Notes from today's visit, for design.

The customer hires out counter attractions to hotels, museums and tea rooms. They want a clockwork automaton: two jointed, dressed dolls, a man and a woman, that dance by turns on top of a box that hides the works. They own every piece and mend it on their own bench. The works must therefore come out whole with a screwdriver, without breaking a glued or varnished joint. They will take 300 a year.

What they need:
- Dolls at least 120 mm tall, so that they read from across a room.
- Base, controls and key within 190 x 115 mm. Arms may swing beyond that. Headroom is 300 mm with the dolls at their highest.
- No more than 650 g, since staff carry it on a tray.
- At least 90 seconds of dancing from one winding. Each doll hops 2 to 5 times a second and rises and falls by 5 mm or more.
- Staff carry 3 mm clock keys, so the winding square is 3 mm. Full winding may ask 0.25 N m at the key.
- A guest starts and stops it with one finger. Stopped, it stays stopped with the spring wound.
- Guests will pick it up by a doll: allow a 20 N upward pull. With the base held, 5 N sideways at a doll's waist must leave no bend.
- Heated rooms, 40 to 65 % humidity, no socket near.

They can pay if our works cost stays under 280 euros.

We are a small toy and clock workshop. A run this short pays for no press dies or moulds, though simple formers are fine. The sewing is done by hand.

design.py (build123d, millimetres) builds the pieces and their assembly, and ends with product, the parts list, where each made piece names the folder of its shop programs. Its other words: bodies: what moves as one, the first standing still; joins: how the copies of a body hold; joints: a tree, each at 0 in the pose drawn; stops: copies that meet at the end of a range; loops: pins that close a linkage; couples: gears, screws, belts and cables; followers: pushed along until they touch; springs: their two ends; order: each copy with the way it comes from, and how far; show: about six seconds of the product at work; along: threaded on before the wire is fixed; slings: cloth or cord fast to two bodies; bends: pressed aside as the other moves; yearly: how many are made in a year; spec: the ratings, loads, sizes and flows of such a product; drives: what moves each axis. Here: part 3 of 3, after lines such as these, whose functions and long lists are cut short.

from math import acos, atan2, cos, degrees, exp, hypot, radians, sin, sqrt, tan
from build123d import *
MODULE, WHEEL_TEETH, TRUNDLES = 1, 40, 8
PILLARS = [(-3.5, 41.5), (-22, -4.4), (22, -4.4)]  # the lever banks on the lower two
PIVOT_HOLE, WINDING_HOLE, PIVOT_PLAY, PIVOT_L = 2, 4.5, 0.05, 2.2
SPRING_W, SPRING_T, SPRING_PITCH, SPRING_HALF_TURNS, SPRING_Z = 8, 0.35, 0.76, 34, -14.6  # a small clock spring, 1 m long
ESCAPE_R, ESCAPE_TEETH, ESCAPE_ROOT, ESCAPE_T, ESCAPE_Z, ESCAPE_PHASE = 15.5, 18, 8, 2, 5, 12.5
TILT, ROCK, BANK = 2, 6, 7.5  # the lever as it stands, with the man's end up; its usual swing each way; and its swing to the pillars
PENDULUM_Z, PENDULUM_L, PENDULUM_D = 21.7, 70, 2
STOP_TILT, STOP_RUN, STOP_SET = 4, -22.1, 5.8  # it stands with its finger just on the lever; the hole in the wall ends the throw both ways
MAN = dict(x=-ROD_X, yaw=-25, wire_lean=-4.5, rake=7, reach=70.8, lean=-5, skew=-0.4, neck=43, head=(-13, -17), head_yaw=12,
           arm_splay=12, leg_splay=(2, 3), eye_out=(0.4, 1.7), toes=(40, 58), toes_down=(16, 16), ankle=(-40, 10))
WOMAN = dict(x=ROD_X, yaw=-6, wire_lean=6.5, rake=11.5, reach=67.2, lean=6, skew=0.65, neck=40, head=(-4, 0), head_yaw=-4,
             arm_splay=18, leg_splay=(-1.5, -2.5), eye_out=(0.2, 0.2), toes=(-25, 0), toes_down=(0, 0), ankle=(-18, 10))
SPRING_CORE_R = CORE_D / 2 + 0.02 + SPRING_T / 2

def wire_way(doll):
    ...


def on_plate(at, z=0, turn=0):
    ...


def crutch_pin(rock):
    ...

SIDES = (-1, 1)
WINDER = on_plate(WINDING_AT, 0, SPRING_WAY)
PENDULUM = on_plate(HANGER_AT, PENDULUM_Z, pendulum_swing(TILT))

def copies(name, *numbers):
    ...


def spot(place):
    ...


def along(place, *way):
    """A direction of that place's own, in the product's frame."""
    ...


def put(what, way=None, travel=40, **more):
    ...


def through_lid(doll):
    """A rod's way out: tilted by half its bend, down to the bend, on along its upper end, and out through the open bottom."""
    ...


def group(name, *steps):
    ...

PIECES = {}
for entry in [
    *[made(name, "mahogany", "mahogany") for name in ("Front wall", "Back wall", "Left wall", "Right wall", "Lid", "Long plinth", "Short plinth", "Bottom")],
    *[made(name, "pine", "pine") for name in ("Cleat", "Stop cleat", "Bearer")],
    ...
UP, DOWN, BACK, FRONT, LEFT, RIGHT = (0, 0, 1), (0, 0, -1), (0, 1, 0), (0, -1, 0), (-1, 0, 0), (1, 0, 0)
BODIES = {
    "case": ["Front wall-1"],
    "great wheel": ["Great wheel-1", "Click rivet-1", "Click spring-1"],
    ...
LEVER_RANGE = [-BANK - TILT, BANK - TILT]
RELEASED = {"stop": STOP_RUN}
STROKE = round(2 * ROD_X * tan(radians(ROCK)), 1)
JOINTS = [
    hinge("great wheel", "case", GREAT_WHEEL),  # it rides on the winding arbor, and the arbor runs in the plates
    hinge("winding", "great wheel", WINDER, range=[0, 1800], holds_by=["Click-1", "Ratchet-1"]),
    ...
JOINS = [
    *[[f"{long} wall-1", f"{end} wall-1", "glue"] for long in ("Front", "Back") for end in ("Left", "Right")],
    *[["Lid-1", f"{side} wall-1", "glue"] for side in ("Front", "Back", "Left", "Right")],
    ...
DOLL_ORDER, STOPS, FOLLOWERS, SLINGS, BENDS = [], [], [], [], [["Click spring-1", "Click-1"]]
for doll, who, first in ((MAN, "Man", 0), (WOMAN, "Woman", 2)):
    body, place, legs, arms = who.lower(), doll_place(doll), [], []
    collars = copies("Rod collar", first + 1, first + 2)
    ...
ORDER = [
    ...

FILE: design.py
    group("movement", put("Front plate-1"), put(copies("Pillar", 1, 2, 3), BACK), put("Guard pin-1", BACK), put("@wound arbor", BACK, 60),
          put("@escape staff", path=[[0, PIVOT_L, 0], [-4, 0, 0], [0, 50, 0]]), put("@rocker", path=[[0, 50, 0]]),
          put("@hung plate", BACK), put(copies("Lock washer", 1, 2, 3), BACK), put(copies("Pillar nut", 1, 2, 3), BACK), put("@weighted rod", along(PENDULUM, *FRONT), 70)),
    # On the bench the spring is now wound, its clamp is lifted off and goes back to its maker, and the beat is set.
    group("chassis", put("Bottom-1"), put(copies("Bearer", 1, 2), UP), put(copies("Bottom screw", 5, 6, 7, 8), DOWN), put("Upright-1", UP), put(copies("Insert", 1, 2, 3), BACK),
          put("@movement", path=[[0, 2, 0], [0, 0, 100]]), put(copies("Lock washer", 4, 5, 6), BACK, 60), put(copies("Lug screw", 1, 2, 3), BACK, 60)),
    group("stop unit", put("Stop block-1"), *[put(part, BACK) for part in ("Insert-4", "Stop washer-1", "Stop wire-1", "Stop washer-2", "Wave washer-1", "Stop screw-1")]),
    group("winding key", put("Key pipe-1"), put("Key bow-1", BACK)),
    *DOLL_ORDER,
    put("Front wall-1"), put("Left wall-1", LEFT), put("Right wall-1", RIGHT), put("Back wall-1", BACK), put(["Stop cleat-1", "Cleat-1"], DOWN),
    put("Long plinth-1", FRONT), put("Long plinth-2", BACK), put("Short plinth-1", LEFT), put("Short plinth-2", RIGHT), put("Lid-1", UP), put(copies("Brad", 1, 2, 3, 4), UP),
    # The case, glued up bare, is now sanded flush and varnished; the works go in, and come out again, through its open bottom.
    put("@stop unit", path=[[30, 0, 0], [0, 0, -70]]), put("Block screw-1", DOWN),
    # The rods hang low out of the case while their tails are put in the lever's eyes, and rise with the chassis.
    put("@man wire", **through_lid(MAN)), put("@woman wire", **through_lid(WOMAN)),
    put("@chassis", DOWN, 110), put(copies("Bottom screw", 1, 2, 3, 4), DOWN),
    put("@man doll", wire_way(MAN), 100), put("@woman doll", wire_way(WOMAN), 100), put("@winding key", BACK),
]


RATED_TORQUE, PEAK_TORQUE = 0.18, 0.25  # N m at the winding arbor, after three turns of the key and after all five
BEATS, TEMPO = 16, 3.4


def dance(half_beat):
    """Half a beat: one doll lands on folding knees while the other hops; the arms swing, and the feet turn both dolls."""
    dip, way = half_beat % 2, (-1) ** ((half_beat - 1) // 2)
    turn = sin(radians(180 * half_beat / BEATS))
    move = {"lever": ROCK * (1 - 2 * dip) - TILT, "man.turn": 30 * turn, "woman.turn": -40 * turn}
    for name, landed, flat in (("man", dip, -MAN["toes_down"][0]), ("woman", 1 - dip, 0)):
        for side, hand in zip(SIDES, ("left", "right")):
            move |= {f"{name} {hand} shoulder": -10 + 25 * side * way * landed, f"{name} {hand} hip": -12 if landed else 3 * side * way,
                     f"{name} {hand} ankle": flat - 10 if landed else 6}
    return {"move": {joint: round(to, 1) for joint, to in move.items()}, "seconds": 0.5 / TEMPO}


product = {
    "name": "Clockwork double dancers",
    "yearly": 300,
    "pieces": PIECES,
    "bodies": BODIES,
    "joins": JOINS,
    "joints": JOINTS,
    "loops": [{"between": ["pendulum", "lever"], "type": "slot", "at": spot(on_plate(tuple(crutch_pin(TILT)), PENDULUM_Z)), "axis": BACK, "along": along(PENDULUM, *BACK)}],
    "couples": [{"follows": "great wheel", "drive": "escape", "ratio": -TRUNDLES / WHEEL_TEETH, "between": ["Great wheel-1", "Trundle-5"]}],
    "followers": [
        {"joint": "escape", "between": ["Escape wheel-1", "Anchor-1"], "toward": 1, "runs_on": 360 / ESCAPE_TEETH},
        {"joint": "click", "between": ["Click-1", "Ratchet-1"], "toward": 1},
        *FOLLOWERS,
    ],
    "stops": [*[{"joint": "stop", "at": at, "between": ["Stop wire-1", "Left wall-1"]} for at in (STOP_RUN, STOP_SET)],
              *[{"joint": "lever", "at": at, "between": ["Lever-1", pillar]} for at, pillar in zip(LEVER_RANGE, copies("Pillar", 3, 2))], *STOPS],
    "bends": BENDS,
    "slings": SLINGS,
    # The mainspring gives 37 N mm more for each turn; a turn of the great wheel is 90 hops, at 3.9 to 2.5 a second, and a winding lasts over two minutes.
    # The only motor is this spring, between the top pillar and the winding arbor; ratchet and click pass its torque to the great wheel.
    "drives": [{"joint": "great wheel", "by": ["Mainspring-1", "Great wheel-1"], "rated": RATED_TORQUE, "peak": PEAK_TORQUE, "speed": round(360 * TEMPO * TRUNDLES / WHEEL_TEETH / ESCAPE_TEETH, 1)}],
    "springs": [{"copy": "Mainspring-1", "from": ["case", spot(on_plate(PILLARS[0], SPRING_Z))], "to": ["winding", spot(WINDER * Pos(0, -SPRING_CORE_R, SPRING_Z))]}],
    "order": ORDER,
    "show": [{"move": {"winding": 360}, "seconds": 0.9}, {"move": RELEASED, "seconds": 0.3}, *[dance(k + 1) for k in range(2 * BEATS)]],
    "spec": {"size": [165, None, None], "grams": 520,
             "loads": [{"joint": "winding", "newton_metres": PEAK_TORQUE}],
             # A turn before it is run down the spring motor has 100 N mm left: 17 at the escape wheel, and 10 at the lever.
             # The dolls balance each other and the pendulum swings on, so that this still gives hops of 6 to 8 mm.
             "work": [{"drive": "lever", "by": "motor", "out": "woman.slide", "travel": STROKE, "newtons": 0.2, "rated": 10}]},
}
